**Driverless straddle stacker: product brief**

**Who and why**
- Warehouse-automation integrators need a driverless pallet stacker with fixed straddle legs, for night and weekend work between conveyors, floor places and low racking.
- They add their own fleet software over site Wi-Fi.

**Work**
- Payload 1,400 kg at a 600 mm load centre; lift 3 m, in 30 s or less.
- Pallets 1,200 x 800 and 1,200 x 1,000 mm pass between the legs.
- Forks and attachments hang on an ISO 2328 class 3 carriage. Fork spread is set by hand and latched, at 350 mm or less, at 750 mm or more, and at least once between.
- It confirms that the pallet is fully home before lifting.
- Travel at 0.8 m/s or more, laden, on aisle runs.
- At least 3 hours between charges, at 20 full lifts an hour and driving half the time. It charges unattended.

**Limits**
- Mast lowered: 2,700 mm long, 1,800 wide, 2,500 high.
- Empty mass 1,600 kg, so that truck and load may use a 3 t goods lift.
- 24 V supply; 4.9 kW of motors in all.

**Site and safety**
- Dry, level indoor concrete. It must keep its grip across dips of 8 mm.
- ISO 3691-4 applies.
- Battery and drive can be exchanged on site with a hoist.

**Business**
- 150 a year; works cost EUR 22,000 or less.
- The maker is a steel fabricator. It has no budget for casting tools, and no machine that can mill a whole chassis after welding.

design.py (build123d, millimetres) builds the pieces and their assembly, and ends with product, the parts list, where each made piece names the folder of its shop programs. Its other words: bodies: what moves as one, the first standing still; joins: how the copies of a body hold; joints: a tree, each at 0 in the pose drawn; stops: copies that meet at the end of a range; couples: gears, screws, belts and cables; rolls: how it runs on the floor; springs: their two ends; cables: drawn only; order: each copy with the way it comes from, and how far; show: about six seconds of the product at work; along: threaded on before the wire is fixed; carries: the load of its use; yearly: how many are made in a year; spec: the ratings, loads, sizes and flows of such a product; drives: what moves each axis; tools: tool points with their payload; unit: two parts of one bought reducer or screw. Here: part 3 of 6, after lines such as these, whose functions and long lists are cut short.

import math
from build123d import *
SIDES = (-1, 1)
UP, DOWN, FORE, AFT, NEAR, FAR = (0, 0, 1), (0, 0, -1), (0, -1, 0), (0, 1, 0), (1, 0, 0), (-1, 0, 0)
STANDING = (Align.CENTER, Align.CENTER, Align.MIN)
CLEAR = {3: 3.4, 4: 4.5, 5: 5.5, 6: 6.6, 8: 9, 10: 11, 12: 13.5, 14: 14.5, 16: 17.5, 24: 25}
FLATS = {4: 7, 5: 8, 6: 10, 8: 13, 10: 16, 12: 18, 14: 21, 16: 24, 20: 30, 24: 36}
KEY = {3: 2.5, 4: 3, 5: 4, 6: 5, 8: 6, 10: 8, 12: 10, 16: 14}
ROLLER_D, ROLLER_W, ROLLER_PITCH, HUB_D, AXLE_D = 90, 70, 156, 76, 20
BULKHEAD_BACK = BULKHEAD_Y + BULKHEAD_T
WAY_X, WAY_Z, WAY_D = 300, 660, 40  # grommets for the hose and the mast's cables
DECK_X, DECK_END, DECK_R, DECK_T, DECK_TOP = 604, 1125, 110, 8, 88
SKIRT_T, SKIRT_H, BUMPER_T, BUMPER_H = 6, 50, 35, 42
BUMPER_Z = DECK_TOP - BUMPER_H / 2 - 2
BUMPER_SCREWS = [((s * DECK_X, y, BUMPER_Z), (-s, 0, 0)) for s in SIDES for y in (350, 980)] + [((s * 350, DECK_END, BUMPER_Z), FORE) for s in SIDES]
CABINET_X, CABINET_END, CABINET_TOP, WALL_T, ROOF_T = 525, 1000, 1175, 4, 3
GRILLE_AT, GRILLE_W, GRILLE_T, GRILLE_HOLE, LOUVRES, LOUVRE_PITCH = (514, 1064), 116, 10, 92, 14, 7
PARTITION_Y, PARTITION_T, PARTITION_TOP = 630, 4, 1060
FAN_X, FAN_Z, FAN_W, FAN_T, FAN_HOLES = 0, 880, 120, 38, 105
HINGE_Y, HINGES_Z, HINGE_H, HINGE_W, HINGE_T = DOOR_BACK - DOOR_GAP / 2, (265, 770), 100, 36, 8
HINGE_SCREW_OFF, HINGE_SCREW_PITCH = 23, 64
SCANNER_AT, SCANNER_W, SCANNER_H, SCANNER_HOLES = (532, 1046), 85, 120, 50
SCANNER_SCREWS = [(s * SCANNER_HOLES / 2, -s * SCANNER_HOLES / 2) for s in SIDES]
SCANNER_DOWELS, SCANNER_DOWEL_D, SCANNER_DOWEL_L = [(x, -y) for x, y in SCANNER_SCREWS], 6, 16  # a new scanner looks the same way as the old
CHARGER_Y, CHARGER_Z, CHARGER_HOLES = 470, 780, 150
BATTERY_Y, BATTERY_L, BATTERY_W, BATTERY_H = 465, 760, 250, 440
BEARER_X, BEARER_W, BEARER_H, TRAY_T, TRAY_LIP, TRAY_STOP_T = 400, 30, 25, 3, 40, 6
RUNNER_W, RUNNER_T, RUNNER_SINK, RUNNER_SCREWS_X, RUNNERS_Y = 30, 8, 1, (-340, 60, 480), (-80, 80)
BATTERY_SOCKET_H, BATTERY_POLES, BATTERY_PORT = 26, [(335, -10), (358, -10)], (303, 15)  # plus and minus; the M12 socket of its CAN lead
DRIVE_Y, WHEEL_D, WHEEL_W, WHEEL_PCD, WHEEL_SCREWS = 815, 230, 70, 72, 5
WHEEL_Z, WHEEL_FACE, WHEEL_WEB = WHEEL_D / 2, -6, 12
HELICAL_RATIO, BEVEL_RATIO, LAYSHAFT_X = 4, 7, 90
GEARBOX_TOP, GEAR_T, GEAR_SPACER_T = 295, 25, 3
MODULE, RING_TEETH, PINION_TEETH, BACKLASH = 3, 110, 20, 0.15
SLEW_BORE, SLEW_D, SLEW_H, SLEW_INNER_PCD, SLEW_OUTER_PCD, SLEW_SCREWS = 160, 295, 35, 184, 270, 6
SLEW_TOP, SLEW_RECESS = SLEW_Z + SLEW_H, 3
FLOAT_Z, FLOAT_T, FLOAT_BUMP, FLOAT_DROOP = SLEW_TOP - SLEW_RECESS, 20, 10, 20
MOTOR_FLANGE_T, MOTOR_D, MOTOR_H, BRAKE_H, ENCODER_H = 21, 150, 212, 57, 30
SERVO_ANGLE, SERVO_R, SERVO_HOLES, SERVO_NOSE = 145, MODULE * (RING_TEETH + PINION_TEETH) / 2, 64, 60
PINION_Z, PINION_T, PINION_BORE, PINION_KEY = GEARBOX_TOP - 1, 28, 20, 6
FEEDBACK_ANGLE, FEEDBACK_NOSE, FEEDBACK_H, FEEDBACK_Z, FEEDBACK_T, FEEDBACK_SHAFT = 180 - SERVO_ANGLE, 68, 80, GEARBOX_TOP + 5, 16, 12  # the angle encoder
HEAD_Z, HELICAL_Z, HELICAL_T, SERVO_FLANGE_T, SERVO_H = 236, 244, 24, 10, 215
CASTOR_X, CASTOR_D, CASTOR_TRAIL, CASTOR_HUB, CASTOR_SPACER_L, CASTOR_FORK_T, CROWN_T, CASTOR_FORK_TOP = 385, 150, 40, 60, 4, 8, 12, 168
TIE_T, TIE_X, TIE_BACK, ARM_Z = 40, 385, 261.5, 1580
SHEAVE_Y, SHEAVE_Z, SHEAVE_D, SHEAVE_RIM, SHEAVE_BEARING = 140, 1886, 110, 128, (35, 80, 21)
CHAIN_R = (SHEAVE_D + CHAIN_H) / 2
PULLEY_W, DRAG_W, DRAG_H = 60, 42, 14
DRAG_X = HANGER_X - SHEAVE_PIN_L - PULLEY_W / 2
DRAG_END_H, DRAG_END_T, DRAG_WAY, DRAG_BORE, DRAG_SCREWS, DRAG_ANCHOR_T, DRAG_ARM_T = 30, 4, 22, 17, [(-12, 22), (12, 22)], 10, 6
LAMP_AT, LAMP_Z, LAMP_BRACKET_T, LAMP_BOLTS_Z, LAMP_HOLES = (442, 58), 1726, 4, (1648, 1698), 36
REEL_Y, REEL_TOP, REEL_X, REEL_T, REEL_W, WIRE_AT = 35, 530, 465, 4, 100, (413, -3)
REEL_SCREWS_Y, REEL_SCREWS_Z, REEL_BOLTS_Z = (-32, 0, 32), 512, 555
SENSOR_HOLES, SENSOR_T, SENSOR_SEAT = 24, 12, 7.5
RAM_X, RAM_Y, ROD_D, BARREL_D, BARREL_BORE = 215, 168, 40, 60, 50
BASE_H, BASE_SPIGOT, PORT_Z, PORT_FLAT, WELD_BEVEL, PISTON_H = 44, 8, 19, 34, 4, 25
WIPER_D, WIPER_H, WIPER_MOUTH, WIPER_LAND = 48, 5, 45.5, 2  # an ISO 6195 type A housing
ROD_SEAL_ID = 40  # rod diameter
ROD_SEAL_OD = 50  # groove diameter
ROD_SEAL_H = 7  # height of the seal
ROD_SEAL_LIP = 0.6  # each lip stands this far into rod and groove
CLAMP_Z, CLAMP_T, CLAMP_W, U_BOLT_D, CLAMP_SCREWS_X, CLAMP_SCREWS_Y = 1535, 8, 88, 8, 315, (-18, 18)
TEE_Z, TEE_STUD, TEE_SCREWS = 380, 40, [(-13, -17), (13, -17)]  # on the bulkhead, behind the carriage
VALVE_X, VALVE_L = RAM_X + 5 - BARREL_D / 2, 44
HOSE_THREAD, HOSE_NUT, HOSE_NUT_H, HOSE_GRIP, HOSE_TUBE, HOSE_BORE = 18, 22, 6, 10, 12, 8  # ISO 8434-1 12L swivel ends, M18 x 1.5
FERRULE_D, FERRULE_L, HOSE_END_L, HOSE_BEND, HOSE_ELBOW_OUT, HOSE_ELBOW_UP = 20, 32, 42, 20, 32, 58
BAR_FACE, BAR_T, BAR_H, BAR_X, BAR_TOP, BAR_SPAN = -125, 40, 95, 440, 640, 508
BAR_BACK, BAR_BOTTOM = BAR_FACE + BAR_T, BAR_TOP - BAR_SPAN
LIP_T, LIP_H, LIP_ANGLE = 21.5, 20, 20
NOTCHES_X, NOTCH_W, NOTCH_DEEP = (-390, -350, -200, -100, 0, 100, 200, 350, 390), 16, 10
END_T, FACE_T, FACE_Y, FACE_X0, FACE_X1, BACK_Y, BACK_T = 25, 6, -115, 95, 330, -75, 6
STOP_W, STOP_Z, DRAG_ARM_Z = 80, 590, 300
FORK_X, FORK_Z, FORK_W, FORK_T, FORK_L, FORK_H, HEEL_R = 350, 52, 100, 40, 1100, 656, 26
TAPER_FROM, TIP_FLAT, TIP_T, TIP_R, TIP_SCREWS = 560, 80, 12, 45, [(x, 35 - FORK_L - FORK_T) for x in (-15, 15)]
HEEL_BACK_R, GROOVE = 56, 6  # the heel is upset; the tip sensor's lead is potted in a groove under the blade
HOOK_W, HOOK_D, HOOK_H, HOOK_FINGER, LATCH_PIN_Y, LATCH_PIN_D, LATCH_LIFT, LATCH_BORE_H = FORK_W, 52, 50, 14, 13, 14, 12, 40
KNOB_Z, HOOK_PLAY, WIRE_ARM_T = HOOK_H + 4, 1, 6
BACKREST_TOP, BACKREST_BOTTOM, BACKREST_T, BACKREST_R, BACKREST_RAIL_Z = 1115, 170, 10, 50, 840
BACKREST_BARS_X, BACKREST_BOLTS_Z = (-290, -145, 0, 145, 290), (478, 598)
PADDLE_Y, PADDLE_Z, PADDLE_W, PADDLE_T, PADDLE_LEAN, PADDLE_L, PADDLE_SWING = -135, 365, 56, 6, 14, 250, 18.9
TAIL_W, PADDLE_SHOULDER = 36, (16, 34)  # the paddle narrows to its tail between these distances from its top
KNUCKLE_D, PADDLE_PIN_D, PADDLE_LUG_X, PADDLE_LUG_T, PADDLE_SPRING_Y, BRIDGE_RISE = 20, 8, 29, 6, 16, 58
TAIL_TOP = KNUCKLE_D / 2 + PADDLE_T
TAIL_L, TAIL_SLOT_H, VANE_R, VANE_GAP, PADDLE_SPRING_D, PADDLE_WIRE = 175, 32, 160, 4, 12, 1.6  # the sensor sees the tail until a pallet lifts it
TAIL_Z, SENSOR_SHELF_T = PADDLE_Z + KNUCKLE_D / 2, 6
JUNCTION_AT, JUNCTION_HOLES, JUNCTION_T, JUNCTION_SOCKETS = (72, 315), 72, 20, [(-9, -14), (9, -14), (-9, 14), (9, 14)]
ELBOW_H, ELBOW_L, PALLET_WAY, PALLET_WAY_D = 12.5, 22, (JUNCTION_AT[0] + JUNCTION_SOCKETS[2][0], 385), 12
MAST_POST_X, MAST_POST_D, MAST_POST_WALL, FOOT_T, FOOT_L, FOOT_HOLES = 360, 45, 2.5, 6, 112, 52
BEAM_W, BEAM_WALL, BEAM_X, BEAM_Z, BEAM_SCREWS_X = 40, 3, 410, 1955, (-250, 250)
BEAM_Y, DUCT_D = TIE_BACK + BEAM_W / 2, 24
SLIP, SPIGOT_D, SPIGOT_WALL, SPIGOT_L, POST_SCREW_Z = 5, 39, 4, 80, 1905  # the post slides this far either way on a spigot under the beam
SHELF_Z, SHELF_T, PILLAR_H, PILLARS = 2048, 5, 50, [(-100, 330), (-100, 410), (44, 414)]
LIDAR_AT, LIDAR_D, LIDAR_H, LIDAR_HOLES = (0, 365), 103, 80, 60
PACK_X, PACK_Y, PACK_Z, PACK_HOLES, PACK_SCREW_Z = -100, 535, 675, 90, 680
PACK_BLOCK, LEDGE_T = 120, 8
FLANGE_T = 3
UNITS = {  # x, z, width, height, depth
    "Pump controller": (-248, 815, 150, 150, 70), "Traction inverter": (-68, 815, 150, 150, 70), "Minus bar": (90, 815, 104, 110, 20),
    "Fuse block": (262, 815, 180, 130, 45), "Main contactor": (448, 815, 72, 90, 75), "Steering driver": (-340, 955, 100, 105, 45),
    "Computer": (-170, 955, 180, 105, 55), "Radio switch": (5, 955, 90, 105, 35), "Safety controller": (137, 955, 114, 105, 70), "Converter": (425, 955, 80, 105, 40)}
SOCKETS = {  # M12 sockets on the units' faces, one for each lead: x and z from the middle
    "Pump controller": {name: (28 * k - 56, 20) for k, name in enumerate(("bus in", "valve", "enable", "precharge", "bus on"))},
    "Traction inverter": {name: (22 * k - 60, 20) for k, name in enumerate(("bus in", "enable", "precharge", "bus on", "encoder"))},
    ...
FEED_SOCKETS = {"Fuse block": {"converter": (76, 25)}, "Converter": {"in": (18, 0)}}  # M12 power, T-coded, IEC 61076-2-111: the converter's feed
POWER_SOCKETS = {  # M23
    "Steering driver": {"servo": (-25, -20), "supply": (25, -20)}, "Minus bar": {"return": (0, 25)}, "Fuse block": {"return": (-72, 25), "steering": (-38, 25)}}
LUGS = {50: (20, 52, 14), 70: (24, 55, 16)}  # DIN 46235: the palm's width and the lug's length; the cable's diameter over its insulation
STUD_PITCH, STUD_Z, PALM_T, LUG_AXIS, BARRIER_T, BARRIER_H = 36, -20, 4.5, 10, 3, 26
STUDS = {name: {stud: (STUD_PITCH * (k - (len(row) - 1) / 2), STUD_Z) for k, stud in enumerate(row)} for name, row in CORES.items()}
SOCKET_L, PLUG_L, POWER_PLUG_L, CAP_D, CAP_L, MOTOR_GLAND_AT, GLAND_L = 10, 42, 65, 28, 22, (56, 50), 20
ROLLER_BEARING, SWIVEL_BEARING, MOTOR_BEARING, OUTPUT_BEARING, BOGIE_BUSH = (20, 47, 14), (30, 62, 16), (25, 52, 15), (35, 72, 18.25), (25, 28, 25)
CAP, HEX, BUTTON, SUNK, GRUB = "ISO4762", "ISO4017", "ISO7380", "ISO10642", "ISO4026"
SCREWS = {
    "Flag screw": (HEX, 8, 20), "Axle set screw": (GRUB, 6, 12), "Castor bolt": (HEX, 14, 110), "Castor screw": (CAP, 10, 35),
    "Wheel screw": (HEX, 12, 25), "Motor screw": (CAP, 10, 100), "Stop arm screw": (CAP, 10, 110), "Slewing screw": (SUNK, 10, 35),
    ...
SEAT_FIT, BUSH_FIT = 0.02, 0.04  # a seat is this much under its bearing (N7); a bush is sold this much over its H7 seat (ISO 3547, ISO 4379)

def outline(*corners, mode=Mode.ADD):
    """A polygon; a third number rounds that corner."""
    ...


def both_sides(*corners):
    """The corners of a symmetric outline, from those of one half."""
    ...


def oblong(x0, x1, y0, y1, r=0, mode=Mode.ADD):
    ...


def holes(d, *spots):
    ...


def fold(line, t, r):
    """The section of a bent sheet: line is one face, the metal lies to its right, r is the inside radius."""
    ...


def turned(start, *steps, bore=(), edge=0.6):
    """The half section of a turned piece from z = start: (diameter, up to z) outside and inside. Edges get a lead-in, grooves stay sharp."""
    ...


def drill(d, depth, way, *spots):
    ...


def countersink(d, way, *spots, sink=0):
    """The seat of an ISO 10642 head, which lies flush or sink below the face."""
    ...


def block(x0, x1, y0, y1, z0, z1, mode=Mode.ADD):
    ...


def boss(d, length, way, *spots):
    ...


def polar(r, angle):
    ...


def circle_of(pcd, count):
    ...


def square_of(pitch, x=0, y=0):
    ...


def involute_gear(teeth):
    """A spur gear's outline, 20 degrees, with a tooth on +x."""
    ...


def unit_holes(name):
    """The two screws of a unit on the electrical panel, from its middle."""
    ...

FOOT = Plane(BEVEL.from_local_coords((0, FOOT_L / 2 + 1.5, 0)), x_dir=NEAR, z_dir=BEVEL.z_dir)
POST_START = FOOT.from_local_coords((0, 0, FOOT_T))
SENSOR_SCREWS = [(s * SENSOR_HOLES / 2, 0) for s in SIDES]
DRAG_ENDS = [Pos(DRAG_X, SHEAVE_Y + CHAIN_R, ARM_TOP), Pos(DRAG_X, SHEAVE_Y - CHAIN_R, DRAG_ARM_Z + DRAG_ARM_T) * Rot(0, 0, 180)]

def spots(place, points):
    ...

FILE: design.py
def make_drag_arm():
    with BuildPart() as arm:  # holds the moving end of the drag chain
        with BuildSketch():
            oblong(DRAG_X - DRAG_W / 2, DRAG_X + DRAG_W / 2, BACK_Y + BACK_T, SHEAVE_Y - CHAIN_R + DRAG_WAY / 2 + 7)
            holes(DRAG_WAY, *spots(DRAG_ENDS[1], [(0, 0)]))
            holes(5, *spots(DRAG_ENDS[1], DRAG_SCREWS))
        extrude(amount=DRAG_ARM_T)
    return arm.part


def make_fork_stop():
    with BuildPart() as stop:
        with BuildSketch():
            RectangleRounded(STOP_W, 28, 2)
        extrude(amount=20)
    return stop.part


def make_backrest_hoop():
    with BuildPart() as hoop:
        with BuildSketch():
            fold(both_sides((-BAR_X - BACKREST_T, BACKREST_BOTTOM), (-BAR_X - BACKREST_T, BACKREST_TOP)), BACKREST_T, BACKREST_R - BACKREST_T)
        extrude(amount=BAR_T)
        for s in SIDES:
            drill(CLEAR[12], BACKREST_T, (s, 0, 0), *[(s * BAR_X, z, BAR_T / 2) for z in BACKREST_BOLTS_Z])
    return hoop.part


def make_backrest_rail():
    with BuildPart() as rail:
        with BuildSketch():
            Rectangle(BAR_T, BACKREST_T)
        extrude(amount=BAR_X, both=True)
    return rail.part


def make_backrest_bar():
    with BuildPart() as upright:
        with BuildSketch():
            Rectangle(8, 30)
        extrude(amount=BACKREST_TOP - BACKREST_RAIL_Z - 2 * BACKREST_T)
    return upright.part


def make_wire_arm():
    x, y = WIRE_AT
    with BuildPart() as arm:
        with BuildSketch():
            outline((360, BAR_FACE + 8, 3), (390, BAR_FACE + 8, 3), (390, BAR_BACK + 10, 20), (x + 14, y + 12, 10), (x - 11, y + 12, 10), (360, BAR_BACK + 10, 20))
            holes(CLEAR[6], WIRE_AT)
        extrude(amount=WIRE_ARM_T)
    return arm.part


def make_paddle():
    cos, sin = polar(1, PADDLE_LEAN)
    top = -TAIL_TOP * (1 - sin) / cos
    knee = (top - PADDLE_L * sin, TAIL_TOP - PADDLE_L * cos)
    with BuildPart() as paddle:
        with BuildSketch(Plane.YZ):
            fold([(knee[0], knee[1] - 52), knee, (top, TAIL_TOP), (TAIL_L, TAIL_TOP)], PADDLE_T, KNUCKLE_D / 2)
        extrude(amount=PADDLE_W / 2, both=True)
        with BuildSketch(Plane((0, top, TAIL_TOP), x_dir=NEAR, z_dir=(0, -cos, sin))):
            for s in SIDES:
                outline((s * TAIL_W / 2, TAIL_L), (s * TAIL_W / 2, -PADDLE_SHOULDER[0]), (s * PADDLE_W / 2, -PADDLE_SHOULDER[1]), (s * PADDLE_W / 2, TAIL_L))
        extrude(amount=-2 * TAIL_L, mode=Mode.SUBTRACT)
        drill(4, PADDLE_T, DOWN, (0, PADDLE_SPRING_Y, TAIL_TOP))
    return paddle.part


def make_paddle_knuckle():
    with BuildPart() as knuckle:
        with BuildSketch(Plane.XZ):
            turned(0.3 - PADDLE_LUG_X, (KNUCKLE_D, PADDLE_LUG_X - 0.3), bore=[(PADDLE_PIN_D + 0.1, PADDLE_LUG_X - 0.3)], edge=0.4)
        revolve(axis=Axis.Z)
    return knuckle.part


def make_paddle_lug():
    with BuildPart() as lug:
        with BuildSketch():
            outline((-11, -11, 8), (BACK_Y - PADDLE_Y, -25), (BACK_Y - PADDLE_Y, BRIDGE_RISE), (8, BRIDGE_RISE), (8, 11), (-11, 11, 8))
            holes(PADDLE_PIN_D, (0, 0))
        extrude(amount=PADDLE_LUG_T)
    return lug.part


def make_paddle_bridge():
    with BuildPart() as bridge:
        with BuildSketch():
            oblong(-PADDLE_LUG_X - 3, PADDLE_LUG_X + 3, 8, BACK_Y - PADDLE_Y)
            holes(4, (0, PADDLE_SPRING_Y))
        extrude(amount=PADDLE_LUG_T)
    return bridge.part


def make_sensor_shelf():
    with BuildPart() as shelf:  # holds the pallet sensor under the end of the paddle's tail
        with BuildSketch():
            outline(*both_sides((24, BACK_Y + BACK_T), (24, PADDLE_Y + TAIL_L, 5)))
            holes(4, *spots(Pos(0, PADDLE_Y + VANE_R), SENSOR_SCREWS))
        extrude(amount=SENSOR_SHELF_T)
    return shelf.part


def make_paddle_pin():
    half = PADDLE_LUG_X + PADDLE_LUG_T + 0.1
    with BuildPart() as pin:
        with BuildSketch(Plane.XZ):
            turned(-half - 2.5, (12, -half), (PADDLE_PIN_D - 0.04, half), (6, half + 0.75), (PADDLE_PIN_D - 0.04, half + 3), edge=0.4)
        revolve(axis=Axis.Z)
    return pin.part


def make_paddle_spring():
    with BuildPart() as spring:
        with BuildSketch():
            Circle(PADDLE_SPRING_D / 2)
            Circle(PADDLE_SPRING_D / 2 - PADDLE_WIRE, mode=Mode.SUBTRACT)
        extrude(amount=BRIDGE_RISE - TAIL_TOP)
    return spring.part


# Lidar frame

def make_post():
    with BuildPart() as post:
        with BuildSketch(Plane.XY.offset(-60)):
            Circle(MAST_POST_D / 2)
            Circle(MAST_POST_D / 2 - MAST_POST_WALL, mode=Mode.SUBTRACT)
        extrude(amount=BEAM_Z - SLIP - POST_START.Z + 60)
        split(bisect_by=Plane((0, 0, 0), z_dir=FOOT.z_dir))
        with BuildSketch(Plane.XZ):
            with Locations((0, POST_SCREW_Z - POST_START.Z)):
                SlotCenterToCenter(2 * SLIP, CLEAR[6], rotation=90)
        extrude(amount=MAST_POST_D, mode=Mode.SUBTRACT)
    return post.part


def make_post_spigot():
    with BuildPart() as spigot:
        with BuildSketch():
            Circle(SPIGOT_D / 2)
            Circle(SPIGOT_D / 2 - SPIGOT_WALL, mode=Mode.SUBTRACT)
        extrude(amount=-SPIGOT_L)
        drill(6, SPIGOT_D / 2, AFT, (0, -SPIGOT_D / 2, POST_SCREW_Z - BEAM_Z))
    return spigot.part


def make_post_foot():
    with BuildPart() as foot:
        with BuildSketch():
            SlotOverall(FOOT_L, 60, rotation=90)
            holes(DUCT_D, (0, 0))
            holes(6, *[(0, s * FOOT_HOLES / 2) for s in SIDES])
        extrude(amount=FOOT_T)
    return foot.part


def square_tube():
    RectangleRounded(BEAM_W, BEAM_W, 5)
    RectangleRounded(BEAM_W - 2 * BEAM_WALL, BEAM_W - 2 * BEAM_WALL, 5 - BEAM_WALL, mode=Mode.SUBTRACT)


def make_beam():
    with BuildPart() as beam:
        with BuildSketch(Plane.YZ):
            square_tube()
        extrude(amount=BEAM_X, both=True)
        drill(CLEAR[8], BEAM_W / 2, AFT, *[(x, -BEAM_W / 2, 0) for x in BEAM_SCREWS_X])
        drill(15, BEAM_W / 2, FORE, *[(x, BEAM_W / 2, 0) for x in BEAM_SCREWS_X])  # the heads pass, and bear on the front wall
        drill(DUCT_D, BEAM_W / 2, UP, (MAST_POST_X, 0, -BEAM_W / 2))  # the lidar's cable runs inside
        drill(DUCT_D, BEAM_W / 2, DOWN, (0, 0, BEAM_W / 2))
    return beam.part


def make_riser():
    with BuildPart() as riser:
        with BuildSketch():
            square_tube()
        extrude(amount=SHELF_Z - BEAM_Z - BEAM_W)
    return riser.part


def make_lidar_shelf():
    with BuildPart() as shelf:
        with BuildSketch():
            oblong(-120, 120, TIE_BACK - 8, 430, 10)
            holes(CLEAR[6], *PILLARS)
            holes(DUCT_D, (0, BEAM_Y))
        extrude(amount=SHELF_T)
    return shelf.part


def make_lidar_plate():
    x, y = LIDAR_AT
    with BuildPart() as plate:
        with BuildSketch():
            oblong(-130, 58, 305, 428, 8)
            holes(CLEAR[6], *PILLARS)
            holes(CLEAR[5], *[(x + s * LIDAR_HOLES / 2, y) for s in SIDES])
            holes(20, LIDAR_AT)
        extrude(amount=SHELF_T)
    return plate.part


# Standard parts

def make_screw(name):
    kind, d, length = SCREWS[name]
    head_d, head_h = {CAP: ({3: 5.5, 4: 7, 5: 8.5, 6: 10, 8: 13, 10: 16, 12: 18, 16: 24}.get(d), d), BUTTON: ({4: 7.6, 5: 9.5, 6: 10.5}.get(d), 0.55 * d),
                      HEX: (0, {6: 4, 8: 5.3, 10: 6.4, 12: 7.5, 14: 8.8}.get(d))}.get(kind, (0, 0))
    with BuildPart() as screw:
        with BuildSketch(Plane.XZ):
            crown = {CAP: [(head_d / 2, 0), (head_d / 2, head_h, 0.1 * d), (0, head_h)], BUTTON: [(head_d / 2, 0), (head_d / 2, head_h, 0.45 * d), (0, head_h)]}
            neck = [(d / 2, -0.62 * d), (1.12 * d, 0)] if kind == SUNK else [(d / 2, 0)]
            outline((0, -length), (d / 2, -length), *neck, *crown.get(kind, [(0, 0)]))
        revolve(axis=Axis.Z)
        with BuildSketch(Plane.XY.offset(head_h)):
            RegularPolygon((FLATS[d] if kind == HEX else KEY[d] * (1 if kind == CAP else 0.6 if kind == GRUB else 0.8)) / 2, 6, major_radius=False)
        extrude(amount=-head_h if kind == HEX else -0.4 * d, mode=Mode.ADD if kind == HEX else Mode.SUBTRACT)
    return screw.part


def make_nut(d, high, collar=0):
    with BuildPart() as nut:
        with BuildSketch():
            RegularPolygon(FLATS[d] / 2, 6, major_radius=False)
        extrude(amount=high)
        if collar:
            boss(0.94 * FLATS[d], collar, UP, (0, 0, 0))
        drill(d, high + collar, UP, (0, 0, 0))
    return nut.part


def make_ring(bore, outside, wide, edge=0):
    """A washer, bush, dowel, seal or bearing ring."""
    with BuildPart() as ring:
        with BuildSketch(Plane.XZ):
            turned(0, (outside, wide), bore=[(bore, wide)], edge=edge)
        revolve(axis=Axis.Z)
    return ring.part


def make_bush(bore, seat, wide):
    return make_ring(bore, seat + BUSH_FIT, wide, 0.4)


def make_inner_ring(bore, outside, wide):
    return make_ring(bore, round(bore + 0.32 * (outside - bore), 1), wide, 0.4)


def make_outer_ring(bore, outside, wide):
    return make_ring(round(bore + 0.32 * (outside - bore), 1) + 0.6, outside, wide, 0.6)

def make_circlip(groove, thick, wide, lug):
    """DIN 471 on a shaft, or DIN 472 in a bore if the widths are negative."""
    r = groove / 2
    with BuildPart() as clip:
        with BuildSketch():
            Circle(max(r, r + lug))
            Circle(min(r, r + lug), mode=Mode.SUBTRACT)
            oblong(-9, 9, -groove, 0, 0, Mode.INTERSECT)
            add(Circle(max(r, r + wide), mode=Mode.PRIVATE) - Circle(min(r, r + wide), mode=Mode.PRIVATE))
            oblong(-3, 3, -groove, 0, 0, Mode.SUBTRACT)
            holes(2.5, *[(6 * s, -math.sqrt((r + lug / 2) ** 2 - 36)) for s in SIDES])
        extrude(amount=thick)
    return clip.part


def make_e_clip(groove, outside):
    with BuildPart() as clip:
        with BuildSketch():
            Circle(outside / 2)
            Circle(groove / 2, mode=Mode.SUBTRACT)
            oblong(0, outside, -0.43 * groove, 0.43 * groove, 0, Mode.SUBTRACT)
        extrude(amount=0.7)
    return clip.part


def make_o_ring():
    with BuildPart() as ring:
        Torus(27.25, 1.25)
    return ring.part


def make_knob():
    with BuildPart() as knob:
        with BuildSketch(Plane.XZ):
            turned(0, (12, 7.8), (24, 13.8), bore=[(6, 13.8)], edge=0.4)
        revolve(axis=Axis.Z)
    return knob.part


def make_shoulder_screw():
    with BuildPart() as screw:
        with BuildSketch(Plane.XZ):
            turned(-22, (16, -4.8), (13.2, 0), (19.97, PULLEY_W), (30, PULLEY_W + 14), edge=0.4)
        revolve(axis=Axis.Z)
        with BuildSketch(Plane.XY.offset(PULLEY_W + 14)):
            RegularPolygon(5, 6, major_radius=False)
        extrude(amount=-8, mode=Mode.SUBTRACT)
    return screw.part


def make_u_bolt():
    r, leg = (BARREL_D + U_BOLT_D) / 2, BARREL_D / 2 + CLAMP_T + 12
    with BuildPart() as bolt:
        with BuildSketch(Plane.YZ):
            with Locations((r, 0)):
                Circle(U_BOLT_D / 2)
        revolve(axis=Axis.Z, revolution_arc=180)
        boss(U_BOLT_D, leg, NEAR, *[(0, s * r, 0) for s in SIDES])
    return bolt.part


def make_pillar(d, high, stud=0):
    with BuildPart() as pillar:
        with BuildSketch():
            RegularPolygon(FLATS.get(d, 5.5) / 2, 6, major_radius=False)
        extrude(amount=high)
        drill(d, min(2.5 * d, high - 3), DOWN, (0, 0, high))
        if stud:
            boss(d, stud, DOWN, (0, 0, 0))
        else:
            drill(d, 2.5 * d, UP, (0, 0, 0))
    return pillar.part


def make_rod_seal_seal():
    r, w = ROD_SEAL_ID / 2, (ROD_SEAL_OD - ROD_SEAL_ID) / 2
    m = r + w / 2
    with BuildPart() as seal:  # as moulded: it is squeezed by 19%
        with BuildSketch(Plane.XZ):
            with BuildLine():  # heel, outer lip, the open U, inner lip; the flanks stand back behind the lips
                half = [(0.2 * w, 1), (0.38 * w + ROD_SEAL_LIP, 1), (0.5 * w + ROD_SEAL_LIP, 0.82), (0.45 * w, 0.4), (0.48 * w, 0.06), (0.43 * w, 0)]
                Polyline(*[(m + x, z * ROD_SEAL_H) for x, z in [(0, 0.55), *both_sides(*half)]], close=True)
            make_face()
            fillet(vertices().sort_by(lambda v: abs(v.X - m) + abs(v.Z - 0.55 * ROD_SEAL_H))[0], 0.1 * w)
        revolve(axis=Axis.Z)
    return seal.part


def make_lip_seal(shaft, seat, wide, lip, heel):
    """As moulded: the lip stands into the shaft, and the heel into its seat."""
    with BuildPart() as seal:
        with BuildSketch(Plane.XZ):
            outline((shaft / 2 - lip, 0), (seat / 2 + heel, 0), (seat / 2 + heel, wide / 2), (seat / 2, wide), (shaft / 2, wide), (shaft / 2 - lip, wide / 2))
        revolve(axis=Axis.Z)
    return seal.part


def make_wiper():
    rod, lip = ROD_D / 2, WIPER_H + WIPER_LAND + 1
    with BuildPart() as wiper:  # its lip stands out of the gland
        with BuildSketch(Plane.XZ):
            outline((rod + 0.5, 0), (WIPER_D / 2 + 0.1, 0), (WIPER_D / 2 + 0.1, WIPER_H), (WIPER_MOUTH / 2 - 0.3, WIPER_H), (rod + 0.4, lip), (rod - 0.5, lip - 0.5),
                    (rod + 0.5, WIPER_H - 1))
        revolve(axis=Axis.Z)
    return wiper.part


def make_grommet(hole, panel):
    with BuildPart() as grommet:
        with BuildSketch(Plane.XZ):
            turned(-2, (hole + 3, 0), (hole, panel), (hole + 6, panel + 3), bore=[(hole - 6, panel + 3)])
        revolve(axis=Axis.Z)
    return grommet.part


def make_key():
    with BuildPart() as key:
        with BuildSketch(Plane.YZ.offset(PINION_BORE / 2 - 3.5)):
            with Locations((0, PINION_Z + PINION_T / 2)):
                SlotOverall(22, PINION_KEY, rotation=90)
        extrude(amount=PINION_KEY)
    return key.part



def make_roller_hub():
    half, seat, wide = ROLLER_W / 2, ROLLER_BEARING[1], ROLLER_BEARING[2]  # seats for 6204 bearings
    with BuildPart() as hub:
        with BuildSketch(Plane.XZ):
            turned(-half, (HUB_D, half), bore=[(seat, wide - half), (41, half - wide), (seat, half)])
        revolve(axis=Axis.Z)
    return hub.part


def make_roller_tyre():
    with BuildPart() as tyre:
        with BuildSketch(Plane.XZ):
            half = ROLLER_W / 2 - 1
            outline((HUB_D / 2, -half), (ROLLER_D / 2 - 0.5, -half, 3), (ROLLER_D / 2, 0), (ROLLER_D / 2 - 0.5, half, 3), (HUB_D / 2, half))  # crowned
        revolve(axis=Axis.Z)
    return tyre.part


def make_distance_tube(hub):
    """It stands between the inner rings of a wheel's two bearings."""
    return make_ring(AXLE_D + 0.4, 26, hub - 2 * ROLLER_BEARING[2])


def make_castor_centre():
    (bore, seat, wide), face = ROLLER_BEARING, CASTOR_HUB / 2
    with BuildPart() as centre:
        with BuildSketch(Plane.XZ):
            half = [(bore / 2 + 5, face - wide), (seat / 2, face - wide), (seat / 2, face), (28.5, face), (30, 4), (59, 4), (60, 25), (65, 25)]
            outline(*half, *[(r, -z) for r, z in reversed(half)])
        revolve(axis=Axis.Z)
    return centre.part


def make_tread(bore, d, wide):
    with BuildPart() as tread:
        with BuildSketch(Plane.XZ):
            outline((bore / 2, -wide / 2), (d / 2, -wide / 2, 5), (d / 2, wide / 2, 5), (bore / 2, wide / 2))
        revolve(axis=Axis.Z)
    return tread.part


def make_wheel_centre():
    half, back = WHEEL_W / 2, WHEEL_FACE - WHEEL_WEB
    with BuildPart() as centre:
        with BuildSketch(Plane.XZ):
            outline((20, back), (84, back, 6), (86, -half), (95, -half), (95, half), (86, half), (83, WHEEL_FACE, 8), (20, WHEEL_FACE))
        revolve(axis=Axis.Z)
        drill(CLEAR[12], WHEEL_WEB, UP, *[(*p, back) for p in circle_of(WHEEL_PCD, WHEEL_SCREWS)])
    return centre.part


def make_gearbox_case():
    with BuildPart() as case:
        with BuildSketch(Plane.XY.offset(HEAD_Z)):
            Circle(105)
            with Locations((LAYSHAFT_X, 0)):
                Circle(80)
            make_hull()
        extrude(amount=GEARBOX_TOP - HEAD_Z)
        boss(SLEW_BORE - 0.05, 40, UP, (0, 0, GEARBOX_TOP))
        with BuildSketch(Plane.YZ.offset(40)):
            outline(*both_sides((76, HEAD_Z), (76, WHEEL_Z - 76, 74)))
        extrude(amount=80)
        boss(92, 28, FAR, (40, 0, WHEEL_Z))
        drill(147, HELICAL_T + 4, UP, (LAYSHAFT_X, 0, HELICAL_Z - 2))
        drill(48, 95, UP, (0, 0, HELICAL_Z - 2))
        drill(140, 35, DOWN, (0, 0, GEARBOX_TOP + 40))
        drill(25.1, 80, DOWN, (LAYSHAFT_X, 0, HELICAL_Z))
        for d, x0, x1 in ((52, 12, 22), (OUTPUT_BEARING[1], 22, 67), (134, 67, 110)):
            drill(d, x1 - x0, NEAR, (x0, 0, WHEEL_Z))
        drill(10, 20, DOWN, *[(*p, GEARBOX_TOP) for p in circle_of(SLEW_INNER_PCD, SLEW_SCREWS)])
    return case.part


def make_gearbox_pinion():
    with BuildPart() as pinion:
        with BuildSketch(Plane.XY.offset(HELICAL_Z)):
            Circle(LAYSHAFT_X / (1 + HELICAL_RATIO) - 0.25)
            add(motor_shaft_end(), mode=Mode.SUBTRACT)
        extrude(amount=HELICAL_T)
    return pinion.part


def motor_shaft_end():
    return Circle(10, mode=Mode.PRIVATE) & Rectangle(20, 16, mode=Mode.PRIVATE)


def make_layshaft():
    with BuildPart() as shaft:
        with BuildSketch(Plane.XZ):
            turned(WHEEL_Z + 48, (18, WHEEL_Z + 66), (25, HELICAL_Z), (2 * LAYSHAFT_X * HELICAL_RATIO / (1 + HELICAL_RATIO) - 0.5, HELICAL_Z + HELICAL_T))
        revolve(axis=Axis.Z)
    return shaft.part


def make_output_shaft():
    with BuildPart() as shaft:
        with BuildSketch(Plane.XZ):
            turned(WHEEL_FACE - 8, (39.95, WHEEL_FACE), (96, WHEEL_FACE + 16), (OUTPUT_BEARING[0] - 0.05, 68), (18 * BEVEL_RATIO, LAYSHAFT_X - 13))
        revolve(axis=Axis.Z)
        boss(18 * BEVEL_RATIO - 4, 3.5, UP, (0, 0, LAYSHAFT_X - 13))
        drill(12, 16, UP, *[(*p, WHEEL_FACE) for p in circle_of(WHEEL_PCD, WHEEL_SCREWS)])
    return shaft.part


def make_slewing_inner():
    with BuildPart() as ring:
        with BuildSketch(Plane.XZ):
            turned(0, (220, 12), (232, 23), (220, SLEW_H), bore=[(SLEW_BORE, SLEW_H)])
        revolve(axis=Axis.Z)
        drill(CLEAR[10], SLEW_H, UP, *[(*p, 0) for p in circle_of(SLEW_INNER_PCD, SLEW_SCREWS)])
    return ring.part


def make_slewing_outer():
    with BuildPart() as ring:
        with BuildSketch(Plane.XZ):
            turned(0, (SLEW_D, SLEW_H), bore=[(220.2, 11.9), (232.2, 23.1), (220.2, SLEW_H)])
        revolve(axis=Axis.Z)
        drill(10, SLEW_H, UP, *[(*p, 0) for p in circle_of(SLEW_OUTER_PCD, SLEW_SCREWS)])
    return ring.part


def make_motor_housing():
    _, seat, wide = MOTOR_BEARING
    with BuildPart() as housing:
        with BuildSketch(Plane.XZ):
            turned(-8, (SLEW_BORE - 0.05, 0), (205, MOTOR_FLANGE_T), (MOTOR_D, MOTOR_H),
                   bore=[(30, 4), (seat, 4 + wide), (134, MOTOR_H - 4 - wide), (seat, MOTOR_H - 4), (30, MOTOR_H)], edge=1)
        revolve(axis=Axis.Z)
        block(-26, 26, 70, 108, 140, 200)  # terminal box
        boss(28, GLAND_L, UP, (0, 90, 200))  # its gland grips the cable
        drill(CLEAR[10], MOTOR_FLANGE_T, UP, *[(*p, 0) for p in circle_of(SLEW_INNER_PCD, SLEW_SCREWS)])
    return housing.part


def make_traction_stator():
    with BuildPart() as stator:
        with BuildSketch(Plane.XZ):
            turned(28, (120, 50), (134, 162), (120, 184), bore=[(88, 50), (81, 162), (88, 184)], edge=2)
        revolve(axis=Axis.Z)
    return stator.part


def make_traction_rotor():
    journal, foot = MOTOR_BEARING[0] - 0.05, HELICAL_Z + HELICAL_T - SLEW_TOP
    with BuildPart() as rotor:
        with BuildSketch(Plane.XZ):
            turned(foot, (journal, 19), (32, 46), (80, 166), (32, MOTOR_H - 19), (journal, MOTOR_H + BRAKE_H), (9.95, MOTOR_H + BRAKE_H + 18))
        revolve(axis=Axis.Z)
        with BuildSketch(Plane.XY.offset(foot)):
            add(motor_shaft_end())
        extrude(amount=-HELICAL_T)
    return rotor.part


def make_traction_brake():
    with BuildPart() as brake:
        with BuildSketch(Plane.XZ):
            turned(0, (128, 8), (104, 16), (128, BRAKE_H), bore=[(26, BRAKE_H)], edge=1)
        revolve(axis=Axis.Z)
        for d, start, length in ((8, 60, 45), (18, 95, 18)):  # the hand release, for towing; it stands between two screws
            boss(d, length, (*polar(1, 30), 0), (*polar(start, 30), 40))
    return brake.part


def make_traction_encoder():
    with BuildPart() as encoder:
        with BuildSketch(Plane.XZ):
            turned(0, (58, ENCODER_H), edge=2)
        revolve(axis=Axis.Z)
        drill(10, 20, UP, (0, 0, 0))
    return encoder.part


def make_servo_case():
    with BuildPart() as case:
        with BuildSketch():
            RectangleRounded(80, 80, 6)
            holes(CLEAR[6], *square_of(SERVO_HOLES))
        extrude(amount=SERVO_FLANGE_T)
        boss(SERVO_NOSE - 0.05, FLOAT_T, DOWN, (0, 0, 0))
        boss(72, 85, UP, (0, 0, 0))
        with BuildSketch():
            RectangleRounded(60, 60, 9)
        extrude(amount=SERVO_H)
        drill(25.1, 60, UP, (0, 0, -FLOAT_T))
    return case.part


def make_servo_shaft():
    with BuildPart() as shaft:
        with BuildSketch(Plane.XZ):
            turned(PINION_Z + 0.5, (PINION_BORE - 0.02, PINION_Z + PINION_T), (25, FLOAT_Z + 59.9))
        revolve(axis=Axis.Z)
        drill(6, 16, UP, (0, 0, PINION_Z + 0.5))
        add(make_key(), mode=Mode.SUBTRACT)
    return shaft.part


def make_angle_encoder():
    with BuildPart() as case:  # it reads the steering ring itself, apart from the servo
        with BuildSketch():
            RectangleRounded(80, 80, 6)
            holes(CLEAR[6], *square_of(SERVO_HOLES))
        extrude(amount=SERVO_FLANGE_T)
        with BuildSketch(Plane.XZ):
            turned(-FLOAT_T, (FEEDBACK_NOSE - 0.05, 0), (58, FEEDBACK_H), edge=1)
        revolve(axis=Axis.Z)
        drill(FEEDBACK_SHAFT + 0.1, 50, UP, (0, 0, -FLOAT_T))
    return case.part


def make_angle_pinion():
    with BuildPart() as pinion:  # it passes the hole for the encoder's nose
        with BuildSketch(Plane.XY.offset(FEEDBACK_Z)):
            involute_gear(PINION_TEETH)
        extrude(amount=FEEDBACK_T)
        boss(FEEDBACK_SHAFT, FLOAT_Z + 49.9 - FEEDBACK_Z, UP, (0, 0, FEEDBACK_Z))
    return pinion.part


# Forged forks as sold (ISO 2330), with their ISO 2328 hooks and latches

def make_fork():
    tip, flat = -FORK_L - FORK_T, FORK_T - TIP_T
    with BuildPart() as fork:
        with BuildSketch(Plane.YZ):
            outline((0, FORK_H), (-FORK_T, FORK_H), (-FORK_T, FORK_T, HEEL_R), (tip, FORK_T), (tip, flat), (tip + TIP_FLAT, flat), (-TAPER_FROM, 0),
                    (0, 0, HEEL_BACK_R))
        extrude(amount=FORK_W / 2, both=True)
        fillet(fork.edges().filter_by(Axis.Z).group_by(Axis.Y)[0], TIP_R)
        with BuildSketch(Plane.YZ):
            outline((0, HEEL_BACK_R + 1), (-GROOVE, HEEL_BACK_R + 1), (-GROOVE, GROOVE, HEEL_BACK_R - GROOVE), (-TAPER_FROM, GROOVE), (tip + TIP_FLAT, flat + GROOVE),
                    (tip + TIP_FLAT, 0), (0, 0))
        extrude(amount=GROOVE / 2, both=True, mode=Mode.SUBTRACT)
        drill(CLEAR[4], TIP_T, DOWN, *[(*p, FORK_T) for p in TIP_SCREWS])
        countersink(4, DOWN, *[(*p, FORK_T) for p in TIP_SCREWS])
    return fork.part


def hook_outline(high):
    """A hook over a bar's lip: the bar's face is on x = 0, its edge on y = 0."""
    flank, tan = LIP_T + HOOK_PLAY, math.tan(math.radians(LIP_ANGLE))
    outline((0, 0), (flank, 0), (flank + HOOK_FINGER * tan, -HOOK_FINGER, 2), (HOOK_D, -HOOK_FINGER, 3), (HOOK_D, high - 20, 8), (HOOK_D - 22, high, 8), (0, high))


def make_upper_hook():
    with BuildPart() as hook:
        with BuildSketch():
            hook_outline(HOOK_H)
        extrude(amount=HOOK_W)
        drill(LATCH_PIN_D, HOOK_H, AFT, (LATCH_PIN_Y, 0, HOOK_W / 2))
        drill(16, 14, FORE, (LATCH_PIN_Y, HOOK_H, HOOK_W / 2))
    return hook.part


def make_lower_hook():
    with BuildPart() as hook:
        with BuildSketch():
            hook_outline(30)
        extrude(amount=HOOK_W)
    return hook.part


def make_latch_pin():
    with BuildPart() as pin:
        with BuildSketch(Plane.XZ):
            turned(1 - NOTCH_DEEP, (LATCH_PIN_D - 0.15, 12), (9, LATCH_BORE_H - LATCH_LIFT), (6.4, KNOB_Z - 4), (4.4, KNOB_Z - 2), (6, KNOB_Z + 14), edge=0.5)
        revolve(axis=Axis.Z)
    return pin.part


def make_latch_bush():
    with BuildPart() as bush:
        with BuildSketch(Plane.XZ):
            turned(LATCH_BORE_H, (16, HOOK_H - 3), (13, HOOK_H), (23, KNOB_Z), bore=[(CLEAR[6], KNOB_Z)], edge=0.5)
        revolve(axis=Axis.Z)
        drill(2.5, 3, DOWN, *[(s * 8.5, 0, KNOB_Z) for s in SIDES])  # for the pin spanner
    return bush.part


def make_latch_spring():
    with BuildPart() as spring:
        with BuildSketch():
            Circle(6.2)
            Circle(5.2, mode=Mode.SUBTRACT)
        extrude(amount=LATCH_BORE_H - 12)
    return spring.part


# Hydraulic units as sold

def make_pump_block():
    half = PACK_BLOCK / 2
    with BuildPart() as pump:
        block(-half, half, -half, PARTITION_Y - PACK_Y, -half, half)
        fillet(pump.edges().filter_by(Axis.X), 5)
        drill(80, 10, NEAR, (-half, 0, 0))
        drill(20, 20, DOWN, (0, 0, half))
        boss(90, 70, NEAR, (half, 0, 0))  # the gear pump, in the tank
        boss(HOSE_THREAD, 20, FORE, (0, -half, WAY_Z - PACK_Z))  # pressure port
        boss(20, 24, FORE, (30, -half, 25))  # relief valve
        boss(10, 14, FORE, (-25, -half, 30))  # the knob that lowers the load by hand
        boss(26, 12, FORE, (-25, -half - 14, 30))
        drill(10, 20, FORE, *[(s * PACK_HOLES / 2, PARTITION_Y - PACK_Y, PACK_SCREW_Z - PACK_Z) for s in SIDES])
    return pump.part


def make_pump_motor():
    with BuildPart() as motor:
        with BuildSketch(Plane.XZ):
            turned(-10, (80, 0), (110, 14), (150, 200), (140, 245), edge=3)
        revolve(axis=Axis.Z)
    return motor.part


def make_oil_tank():
    with BuildPart() as tank:
        with BuildSketch(Plane.YZ):
            RectangleRounded(170, 190, 30)
        extrude(amount=280)
        boss(44, 28, UP, (220, 0, 92))  # filler and breather
        with BuildSketch(Plane.YZ):
            RectangleRounded(162, 182, 26)
        extrude(amount=276, mode=Mode.SUBTRACT)
        with BuildSketch(Plane.YZ):
            RectangleRounded(170, 190, 30)
            holes(90, (0, 0))
        extrude(amount=4)
    return tank.part


def make_lowering_valve():
    with BuildPart() as valve:
        with BuildSketch(Plane.XZ):
            turned(-20, (20, 0), (24, 10), (42, 62), (18, 72))
        revolve(axis=Axis.Z)
    return valve.part


def make_burst_valve():
    with BuildPart() as valve:
        with BuildSketch():
            RegularPolygon(12, 6, major_radius=False)
        extrude(amount=26)
        boss(18, 10, DOWN, (0, 0, 0))
        boss(HOSE_THREAD, VALVE_L, UP, (0, 0, 0))
        drill(HOSE_BORE, VALVE_L + 10, UP, (0, 0, -10))
    return valve.part


def make_bleed_screw():
    with BuildPart() as screw:
        with BuildSketch(Plane.XZ):
            turned(-9.5, (4.6, -6), (6, 2), (5, 13), edge=0.4)
        revolve(axis=Axis.Z)
        with BuildSketch(Plane.XY.offset(2)):
            RegularPolygon(4, 6, major_radius=False)
        extrude(amount=5)
    return screw.part


def make_tee_block():
    with BuildPart() as tee:
        block(-22, 22, -26, 22, 0, 2 * PORT_Z)
        for way in (FAR, NEAR, AFT):
            boss(HOSE_THREAD, TEE_STUD, way, (0, 0, PORT_Z))
        drill(HOSE_BORE, 2 * TEE_STUD, NEAR, (-TEE_STUD, 0, PORT_Z))
        drill(HOSE_BORE, TEE_STUD + 2, AFT, (0, -2, PORT_Z))
        drill(CLEAR[6], 2 * PORT_Z, UP, *[(*p, 0) for p in TEE_SCREWS])
    return tee.part


def swivel_nut():
    """The nut of a hose end; the stud's end lies on z = 0."""
    with BuildPart() as nut:
        with BuildSketch(Plane.XY.offset(-HOSE_GRIP)):
            RegularPolygon(HOSE_NUT / 2, 6, major_radius=False)
        extrude(amount=HOSE_GRIP + HOSE_NUT_H)
        drill(HOSE_THREAD, HOSE_GRIP, DOWN, (0, 0, 0))
    return nut.part


def make_hose_end():
    with BuildPart() as end:
        add(swivel_nut())
        boss(HOSE_TUBE, HOSE_END_L, UP, (0, 0, 0))
        boss(FERRULE_D, FERRULE_L, DOWN, (0, 0, HOSE_END_L))
        drill(HOSE_BORE, HOSE_END_L, UP, (0, 0, 0))
    return end.part


def make_hose_elbow():
    mouth = (HOSE_ELBOW_UP, 0, HOSE_ELBOW_OUT)
    with BuildPart() as elbow:
        add(swivel_nut())
        boss(FERRULE_D, FERRULE_L, FAR, mouth)
        with BuildLine(Plane.XZ) as middle:
            FilletPolyline((0, 0), (0, HOSE_ELBOW_OUT), (HOSE_ELBOW_UP, HOSE_ELBOW_OUT), radius=HOSE_BEND)
        for d, mode in ((HOSE_TUBE, Mode.ADD), (HOSE_BORE, Mode.SUBTRACT)):
            with BuildSketch() as section:
                Circle(d / 2)
            sweep(section.sketch, middle.wire(), mode=mode)
    return elbow.part


# Sensors, controls and electrical units as sold

def make_block_sensor():
    with BuildPart() as sensor:
        with BuildSketch():
            RectangleRounded(40, 26, 2)
            holes(CLEAR[4], *SENSOR_SCREWS)
        extrude(amount=SENSOR_T)
        drill(8, SENSOR_T - SENSOR_SEAT, UP, *[(*p, SENSOR_SEAT) for p in SENSOR_SCREWS])
    return sensor.part


def make_tip_sensor():
    with BuildPart() as sensor:
        with BuildSketch():
            RectangleRounded(50, 28, 6)
        extrude(amount=-14)
        drill(4, 11, DOWN, *[(x, 0, 0) for x, _ in TIP_SCREWS])
    return sensor.part


def make_junction_box():
    with BuildPart() as box:
        with BuildSketch():
            RectangleRounded(40, JUNCTION_HOLES + 14, 5)
            holes(CLEAR[4], *[(0, s * JUNCTION_HOLES / 2) for s in SIDES])
        extrude(amount=6)
        with BuildSketch():
            RectangleRounded(40, JUNCTION_HOLES - 14, 5)
        extrude(amount=JUNCTION_T)
        boss(8, 6, UP, *[(*p, JUNCTION_T) for p in JUNCTION_SOCKETS])  # M8 sockets, IEC 61076-2-104; the fourth is spare, and capped
        boss(18, BACK_T + 14, DOWN, (0, 0, 0))  # its cable gland passes the back plate
    return box.part


def make_sensor_plug():
    with BuildPart() as plug:  # angled, so that the forks slide past it
        boss(10, ELBOW_H + 4.5, UP, (0, 0, 0))
        boss(8, ELBOW_L, FORE, (0, 0, ELBOW_H))
        drill(8, 6.5, UP, (0, 0, 0))
        drill(4.4, ELBOW_L, FORE, (0, 0, ELBOW_H))
    return plug.part


def make_drag_end():
    with BuildPart() as end:
        with BuildSketch():
            oblong(-DRAG_W / 2, DRAG_W / 2, 0, DRAG_SCREWS[0][1] + 10)
            holes(CLEAR[5], *DRAG_SCREWS)
        extrude(amount=DRAG_END_T)
        with BuildSketch():
            Rectangle(DRAG_W, DRAG_WAY)
        extrude(amount=DRAG_END_H)
        boss(DRAG_WAY - 0.6, DRAG_ANCHOR_T + 2, DOWN, (0, 0, 0))  # lines the hole in the plate
        drill(DRAG_BORE, DRAG_END_H + DRAG_ANCHOR_T + 2, DOWN, (0, 0, DRAG_END_H))  # the lead's M12 plug passes
    return end.part


def make_wire_reel():
    top, face = REEL_TOP - REEL_T, REEL_X - REEL_T
    with BuildPart() as reel:
        with BuildSketch(Plane.YZ.offset(face)):
            oblong(REEL_Y - REEL_W / 2, REEL_Y + REEL_W / 2, top - 104, top - 3.5, 6)
        extrude(amount=-64)
        boss(58, 40, FAR, (face - 64, REEL_Y, top - 54))  # the encoder
        boss(10, 3.4, UP, (*WIRE_AT, top - 3.5))
        drill(6, 12, FAR, *[(face, REEL_Y + y, REEL_SCREWS_Z) for y in REEL_SCREWS_Y])
    return reel.part


def make_wire_end():
    with BuildPart() as end:
        with BuildSketch(Plane.XZ):
            turned(-18, (5, -6), (12, 0), (6, 14))
        revolve(axis=Axis.Z)
    return end.part


def make_lamp_base():
    with BuildPart() as base:
        with BuildSketch(Plane.XZ):
            turned(0, (60, 14), (54, 20))
        revolve(axis=Axis.Z)
        drill(4, 10, UP, *[(s * LAMP_HOLES / 2, 0, 0) for s in SIDES])
    return base.part


def make_lamp_lens():
    with BuildPart() as lens:
        with BuildSketch(Plane.XZ):
            outline((27, 14), (30, 14), (30, 56), (28.5, 58), (28.5, 75, 6), (0, 75), (0, 72), (25.5, 72, 3), (25.5, 57), (27, 55))
            with Locations((30.6, 36)), GridLocations(0, 5, 1, 8):
                Circle(1.6, mode=Mode.SUBTRACT)  # the ribs that spread the light
        revolve(axis=Axis.Z)
    return lens.part


def make_lidar_housing():
    with BuildPart() as housing:
        with BuildSketch(Plane.XZ):
            outline((0, 0), (LIDAR_D / 2, 0, 2), (LIDAR_D / 2, 20), (44, 20), (44, LIDAR_H - 14), (LIDAR_D / 2, LIDAR_H - 14), (LIDAR_D / 2, LIDAR_H, 5), (0, LIDAR_H))
        revolve(axis=Axis.Z)
        drill(5, 10, UP, *[(s * LIDAR_HOLES / 2, 0, 0) for s in SIDES])
    return housing.part


def make_scanner_housing():
    half = SCANNER_W / 2
    with BuildPart() as housing:
        with BuildSketch():
            RectangleRounded(SCANNER_W, SCANNER_W, 14)
        extrude(amount=SCANNER_H)
        fillet(housing.edges().group_by(Axis.Z)[-1], 5)
        with BuildSketch(Plane.XY.offset(62)):
            outline((-half, half), (-half, -14), (-14, -half), (half, -half), (half, half))
        extrude(amount=32, mode=Mode.SUBTRACT)
        with BuildSketch(Plane.YZ.offset(half)):
            oblong(-22, 24, SCANNER_H - 22, SCANNER_H - 8, 2)  # the status display
        extrude(amount=-1, mode=Mode.SUBTRACT)
        with BuildSketch(Plane.XY.offset(SCANNER_H)), Locations(*SCANNER_SCREWS):  # the two screws of its cap, flush
            Circle(4.5)
            Circle(3.7, mode=Mode.SUBTRACT)
            RegularPolygon(1.5, 6, major_radius=False)
        extrude(amount=-2, mode=Mode.SUBTRACT)
        drill(6, 14, UP, *[(*p, 0) for p in SCANNER_SCREWS])
        drill(SCANNER_DOWEL_D + 0.1, SCANNER_DOWEL_L - DECK_T + 2, UP, *[(*p, 0) for p in SCANNER_DOWELS])
    return housing.part


def make_scanner_window():
    with BuildPart() as window:
        with Locations((0, 0, 62)):
            Cone(29, 37, 32, align=STANDING)
    return window.part


def make_bumper():
    out = SKIRT_T + BUMPER_T
    with BuildPart() as bumper:
        with BuildSketch(Plane.XY.offset(BUMPER_Z)):
            fold(both_sides((-DECK_X - out, BULKHEAD_BACK), (-DECK_X - out, DECK_END + out)), BUMPER_T, DECK_R + SKIRT_T)
        extrude(amount=BUMPER_H / 2, both=True)
        fillet([e for e in bumper.edges() if abs(e.tangent_at().Z) < 0.5 and (abs(e.center().X) > DECK_X + out - 1 or e.center().Y > DECK_END + out - 1
                                                                               or e.geom_type == GeomType.CIRCLE and e.radius > DECK_R + out - 1)], 14)
        for at, way in BUMPER_SCREWS:
            drill(6, SKIRT_T + 14, -Vector(way), at)
    return bumper.part


def panel_device(*head):
    """A 22 mm device: its collar sits on z = 0, the threaded body and the contacts hang below."""
    with BuildPart() as device:
        with BuildSketch(Plane.XZ):
            turned(-47, (20, -16), (22, 0), *head)
        revolve(axis=Axis.Z)
    return device.part


def make_stop_body():
    return panel_device((29.5, 11), (20, 20))


def make_stop_mushroom():
    with BuildPart() as head:
        with BuildSketch(Plane.XZ):
            outline((0, 20), (13, 20), (20, 30), (20, 39, 5), (0, 39))
        revolve(axis=Axis.Z)
    return head.part


def make_push_button():
    return panel_device((29.5, 11), (22, 13))


def make_pendant_socket():
    return panel_device((29.5, 3), (25, 12))  # with its dust cap on


def make_selector(grip):
    with BuildPart() as selector:
        add(panel_device((29.5, 11), (22, 16)))
        with BuildSketch(Plane.XZ):
            outline(*both_sides((11, 16), (11, 16 + grip, 6)))
        extrude(amount=2, both=True)
    return selector.part


def make_antenna():
    with BuildPart() as antenna:
        with BuildSketch(Plane.XZ):
            outline((0, -16), (8, -16), (8, 0), (13, 0), (13, 10), (7.5, 18), (7.5, 50), (6.5, 52), (5, 175, 3), (0, 175))
        revolve(axis=Axis.Z)
    return antenna.part


def make_charger_block():
    with BuildPart() as base:
        with BuildSketch():
            RectangleRounded(CHARGER_HOLES + 30, 70, 6)
        extrude(amount=16)
        for s in SIDES:
            with Locations((s * 40, 0, 13)):
                add(make_charger_pad(), mode=Mode.SUBTRACT)
        drill(6, 14, UP, *[(s * CHARGER_HOLES / 2, 0, 0) for s in SIDES])
    return base.part


def make_charger_pad():
    with BuildPart() as pad:
        with BuildSketch():
            RectangleRounded(66, 50, 4)
        extrude(amount=6)
    return pad.part


def make_battery():
    half = BATTERY_L / 2
    with BuildPart() as battery:
        with BuildSketch():
            RectangleRounded(BATTERY_L, BATTERY_W, 6)
        extrude(amount=BATTERY_H)
        fillet(battery.edges().group_by(Axis.Z)[-1], 4)
        block(half, BEARER_X + 20, -BATTERY_W / 2 + 20, BATTERY_W / 2 - 20, 0, 5)
        drill(CLEAR[10], 5, UP, *[(BEARER_X, y, 0) for y in RUNNERS_Y])
        block(half - 90, half - 10, -30, 30, BATTERY_H, BATTERY_H + BATTERY_SOCKET_H)  # the socket
        boss(12, SOCKET_L, UP, (*BATTERY_PORT, BATTERY_H + BATTERY_SOCKET_H))
        block(half, half + 40, -60, 60, 280, 296)  # the handle
        block(half, half + 26, -48, 48, 280, 296, Mode.SUBTRACT)
    return battery.part


def ports(table, name):
    """A unit's sockets or studs, in its own coordinates."""
    return [(-x, z, UNITS[name][4]) for x, z in table.get(name, {}).values()]


def make_unit(name):
    _, _, w, h, deep = UNITS[name]
    with BuildPart() as unit:
        with BuildSketch():
            RectangleRounded(w + 26, h, 3)
            holes(CLEAR[4], *unit_holes(name))
        extrude(amount=FLANGE_T)
        with BuildSketch():
            RectangleRounded(w, h, 3)
        extrude(amount=deep)
        for table, d, length in ((SOCKETS, 12, SOCKET_L), (FEED_SOCKETS, 12, SOCKET_L), (POWER_SOCKETS, 23, SOCKET_L), (STUDS, 8, 2 * SOCKET_L)):
            if name in table:
                boss(d, length, UP, *ports(table, name))
        for x, _, _ in ports(STUDS, name)[1:]:  # an insulating barrier stands between each two studs
            block(x + (STUD_PITCH - BARRIER_T) / 2, x + (STUD_PITCH + BARRIER_T) / 2, -h / 2, STUD_Z + CAP_D / 2 + 2, deep, deep + BARRIER_H)
        if name == "Traction inverter":
            boss(28, GLAND_L, UP, (-MOTOR_GLAND_AT[0], MOTOR_GLAND_AT[1], deep))  # its gland grips the motor's cable
    return unit.part


def make_plug(thread_d, length):
    """A keyed plug with its coupling nut."""
    with BuildPart() as plug:
        with BuildSketch(Plane.XZ):
            turned(0, (thread_d + 3, 14), (thread_d + 1, length - 10), (0.85 * thread_d, length),
                   bore=[(0.65 * thread_d, length)])
        revolve(axis=Axis.Z)
        drill(thread_d, SOCKET_L + 0.5, UP, (0, 0, 0))
    return plug.part


def make_terminal_cap():
    with BuildPart() as cap:  # a nut moulded into an insulating cap, which is wider than the lug's palm
        with BuildSketch(Plane.XZ):
            turned(0, (CAP_D, CAP_L / 2), edge=1)
        revolve(axis=Axis.Z)
        with BuildSketch():
            RegularPolygon(FLATS[8] / 2, 6, major_radius=False)
        extrude(amount=CAP_L)
        drill(8, 2 * SOCKET_L - PALM_T + 2, UP, (0, 0, 0))
    return cap.part


def make_lug(section):
    wide, length, d = LUGS[section]
    with BuildPart() as lug:  # crimped, with its barrel in a shrink sleeve
        with BuildSketch():
            Circle(wide / 2)
            outline(*both_sides((wide / 2, 0), (wide / 2, -CAP_D / 2), (d / 4, -CAP_D)))
            holes(8.4, (0, 0))
        extrude(amount=PALM_T)
        boss(d + 3, length - CAP_D / 2 - 4, AFT, (0, -length, LUG_AXIS))
    return lug.part

def make_grille():
    collar, slots = GRILLE_HOLE - 0.2, GRILLE_W - 16
    with BuildPart() as grille:  # its filter mat lies behind the louvres
        with BuildSketch():
            RectangleRounded(GRILLE_W, GRILLE_W, 4)
        extrude(amount=GRILLE_T)
        fillet(grille.edges().group_by(Axis.Z)[-1], 2)
        with BuildSketch(Plane.XY.offset(-WALL_T - 8)):
            Rectangle(collar, collar)
        extrude(amount=WALL_T + 8)
        with BuildSketch(Plane.XY.offset(-WALL_T)):
            Rectangle(collar + 1.2, 20)  # two barbs
        extrude(amount=-3)
        with BuildSketch(Plane.XY.offset(2)):
            Rectangle(collar - 3, collar - 3)
        extrude(amount=-WALL_T - 10, mode=Mode.SUBTRACT)
        with BuildSketch(Plane.YZ):
            with Locations((0, 2)), GridLocations(LOUVRE_PITCH, 0, LOUVRES, 1):
                Polygon((0, 0), (5, 0), (0, GRILLE_T - 2), (-5, GRILLE_T - 2), align=None)  # the louvres shed water downward
        extrude(amount=slots / 2, both=True, mode=Mode.SUBTRACT)
    return grille.part


def make_fan():
    with BuildPart() as fan:
        with BuildSketch():
            RectangleRounded(FAN_W, FAN_W, 6)
            holes(115, (0, 0))
            holes(4, *square_of(FAN_HOLES))
            Circle(27)
        extrude(amount=FAN_T)
        for k in range(5):
            with Locations(Rot(0, 0, 72 * k) * Pos(42, 0, FAN_T / 2) * Rot(50, 0, 0)):
                Box(34, 38, 1.5)
    return fan.part


# Door fittings as sold: on the hinges x is outward, y along the wall; on the latch z is outward, x along the wall

def hinge_leaf(side):
    third = HINGE_H / 6
    with BuildPart() as leaf:
        with BuildSketch(Plane.YZ):
            outline((side, -HINGE_H / 2), (side * HINGE_W, -HINGE_H / 2, 5), (side * HINGE_W, HINGE_H / 2, 5), (side, HINGE_H / 2))
        extrude(amount=-HINGE_T)
        Cylinder(HINGE_T, HINGE_H)
        if side > 0:
            Cylinder(HINGE_T + 0.3, 2 * third + 0.2, mode=Mode.SUBTRACT)
            Cylinder(3, HINGE_H)
        else:
            drill(2 * HINGE_T + 0.6, HINGE_H, UP, (0, 0, third), (0, 0, -third - HINGE_H))
            Cylinder(3.03, HINGE_H, mode=Mode.SUBTRACT)
        seats = [(0, side * HINGE_SCREW_OFF, s * HINGE_SCREW_PITCH / 2) for s in SIDES]
        drill(CLEAR[4], HINGE_T, FAR, *seats)
        countersink(4, FAR, *seats)
    return leaf.part
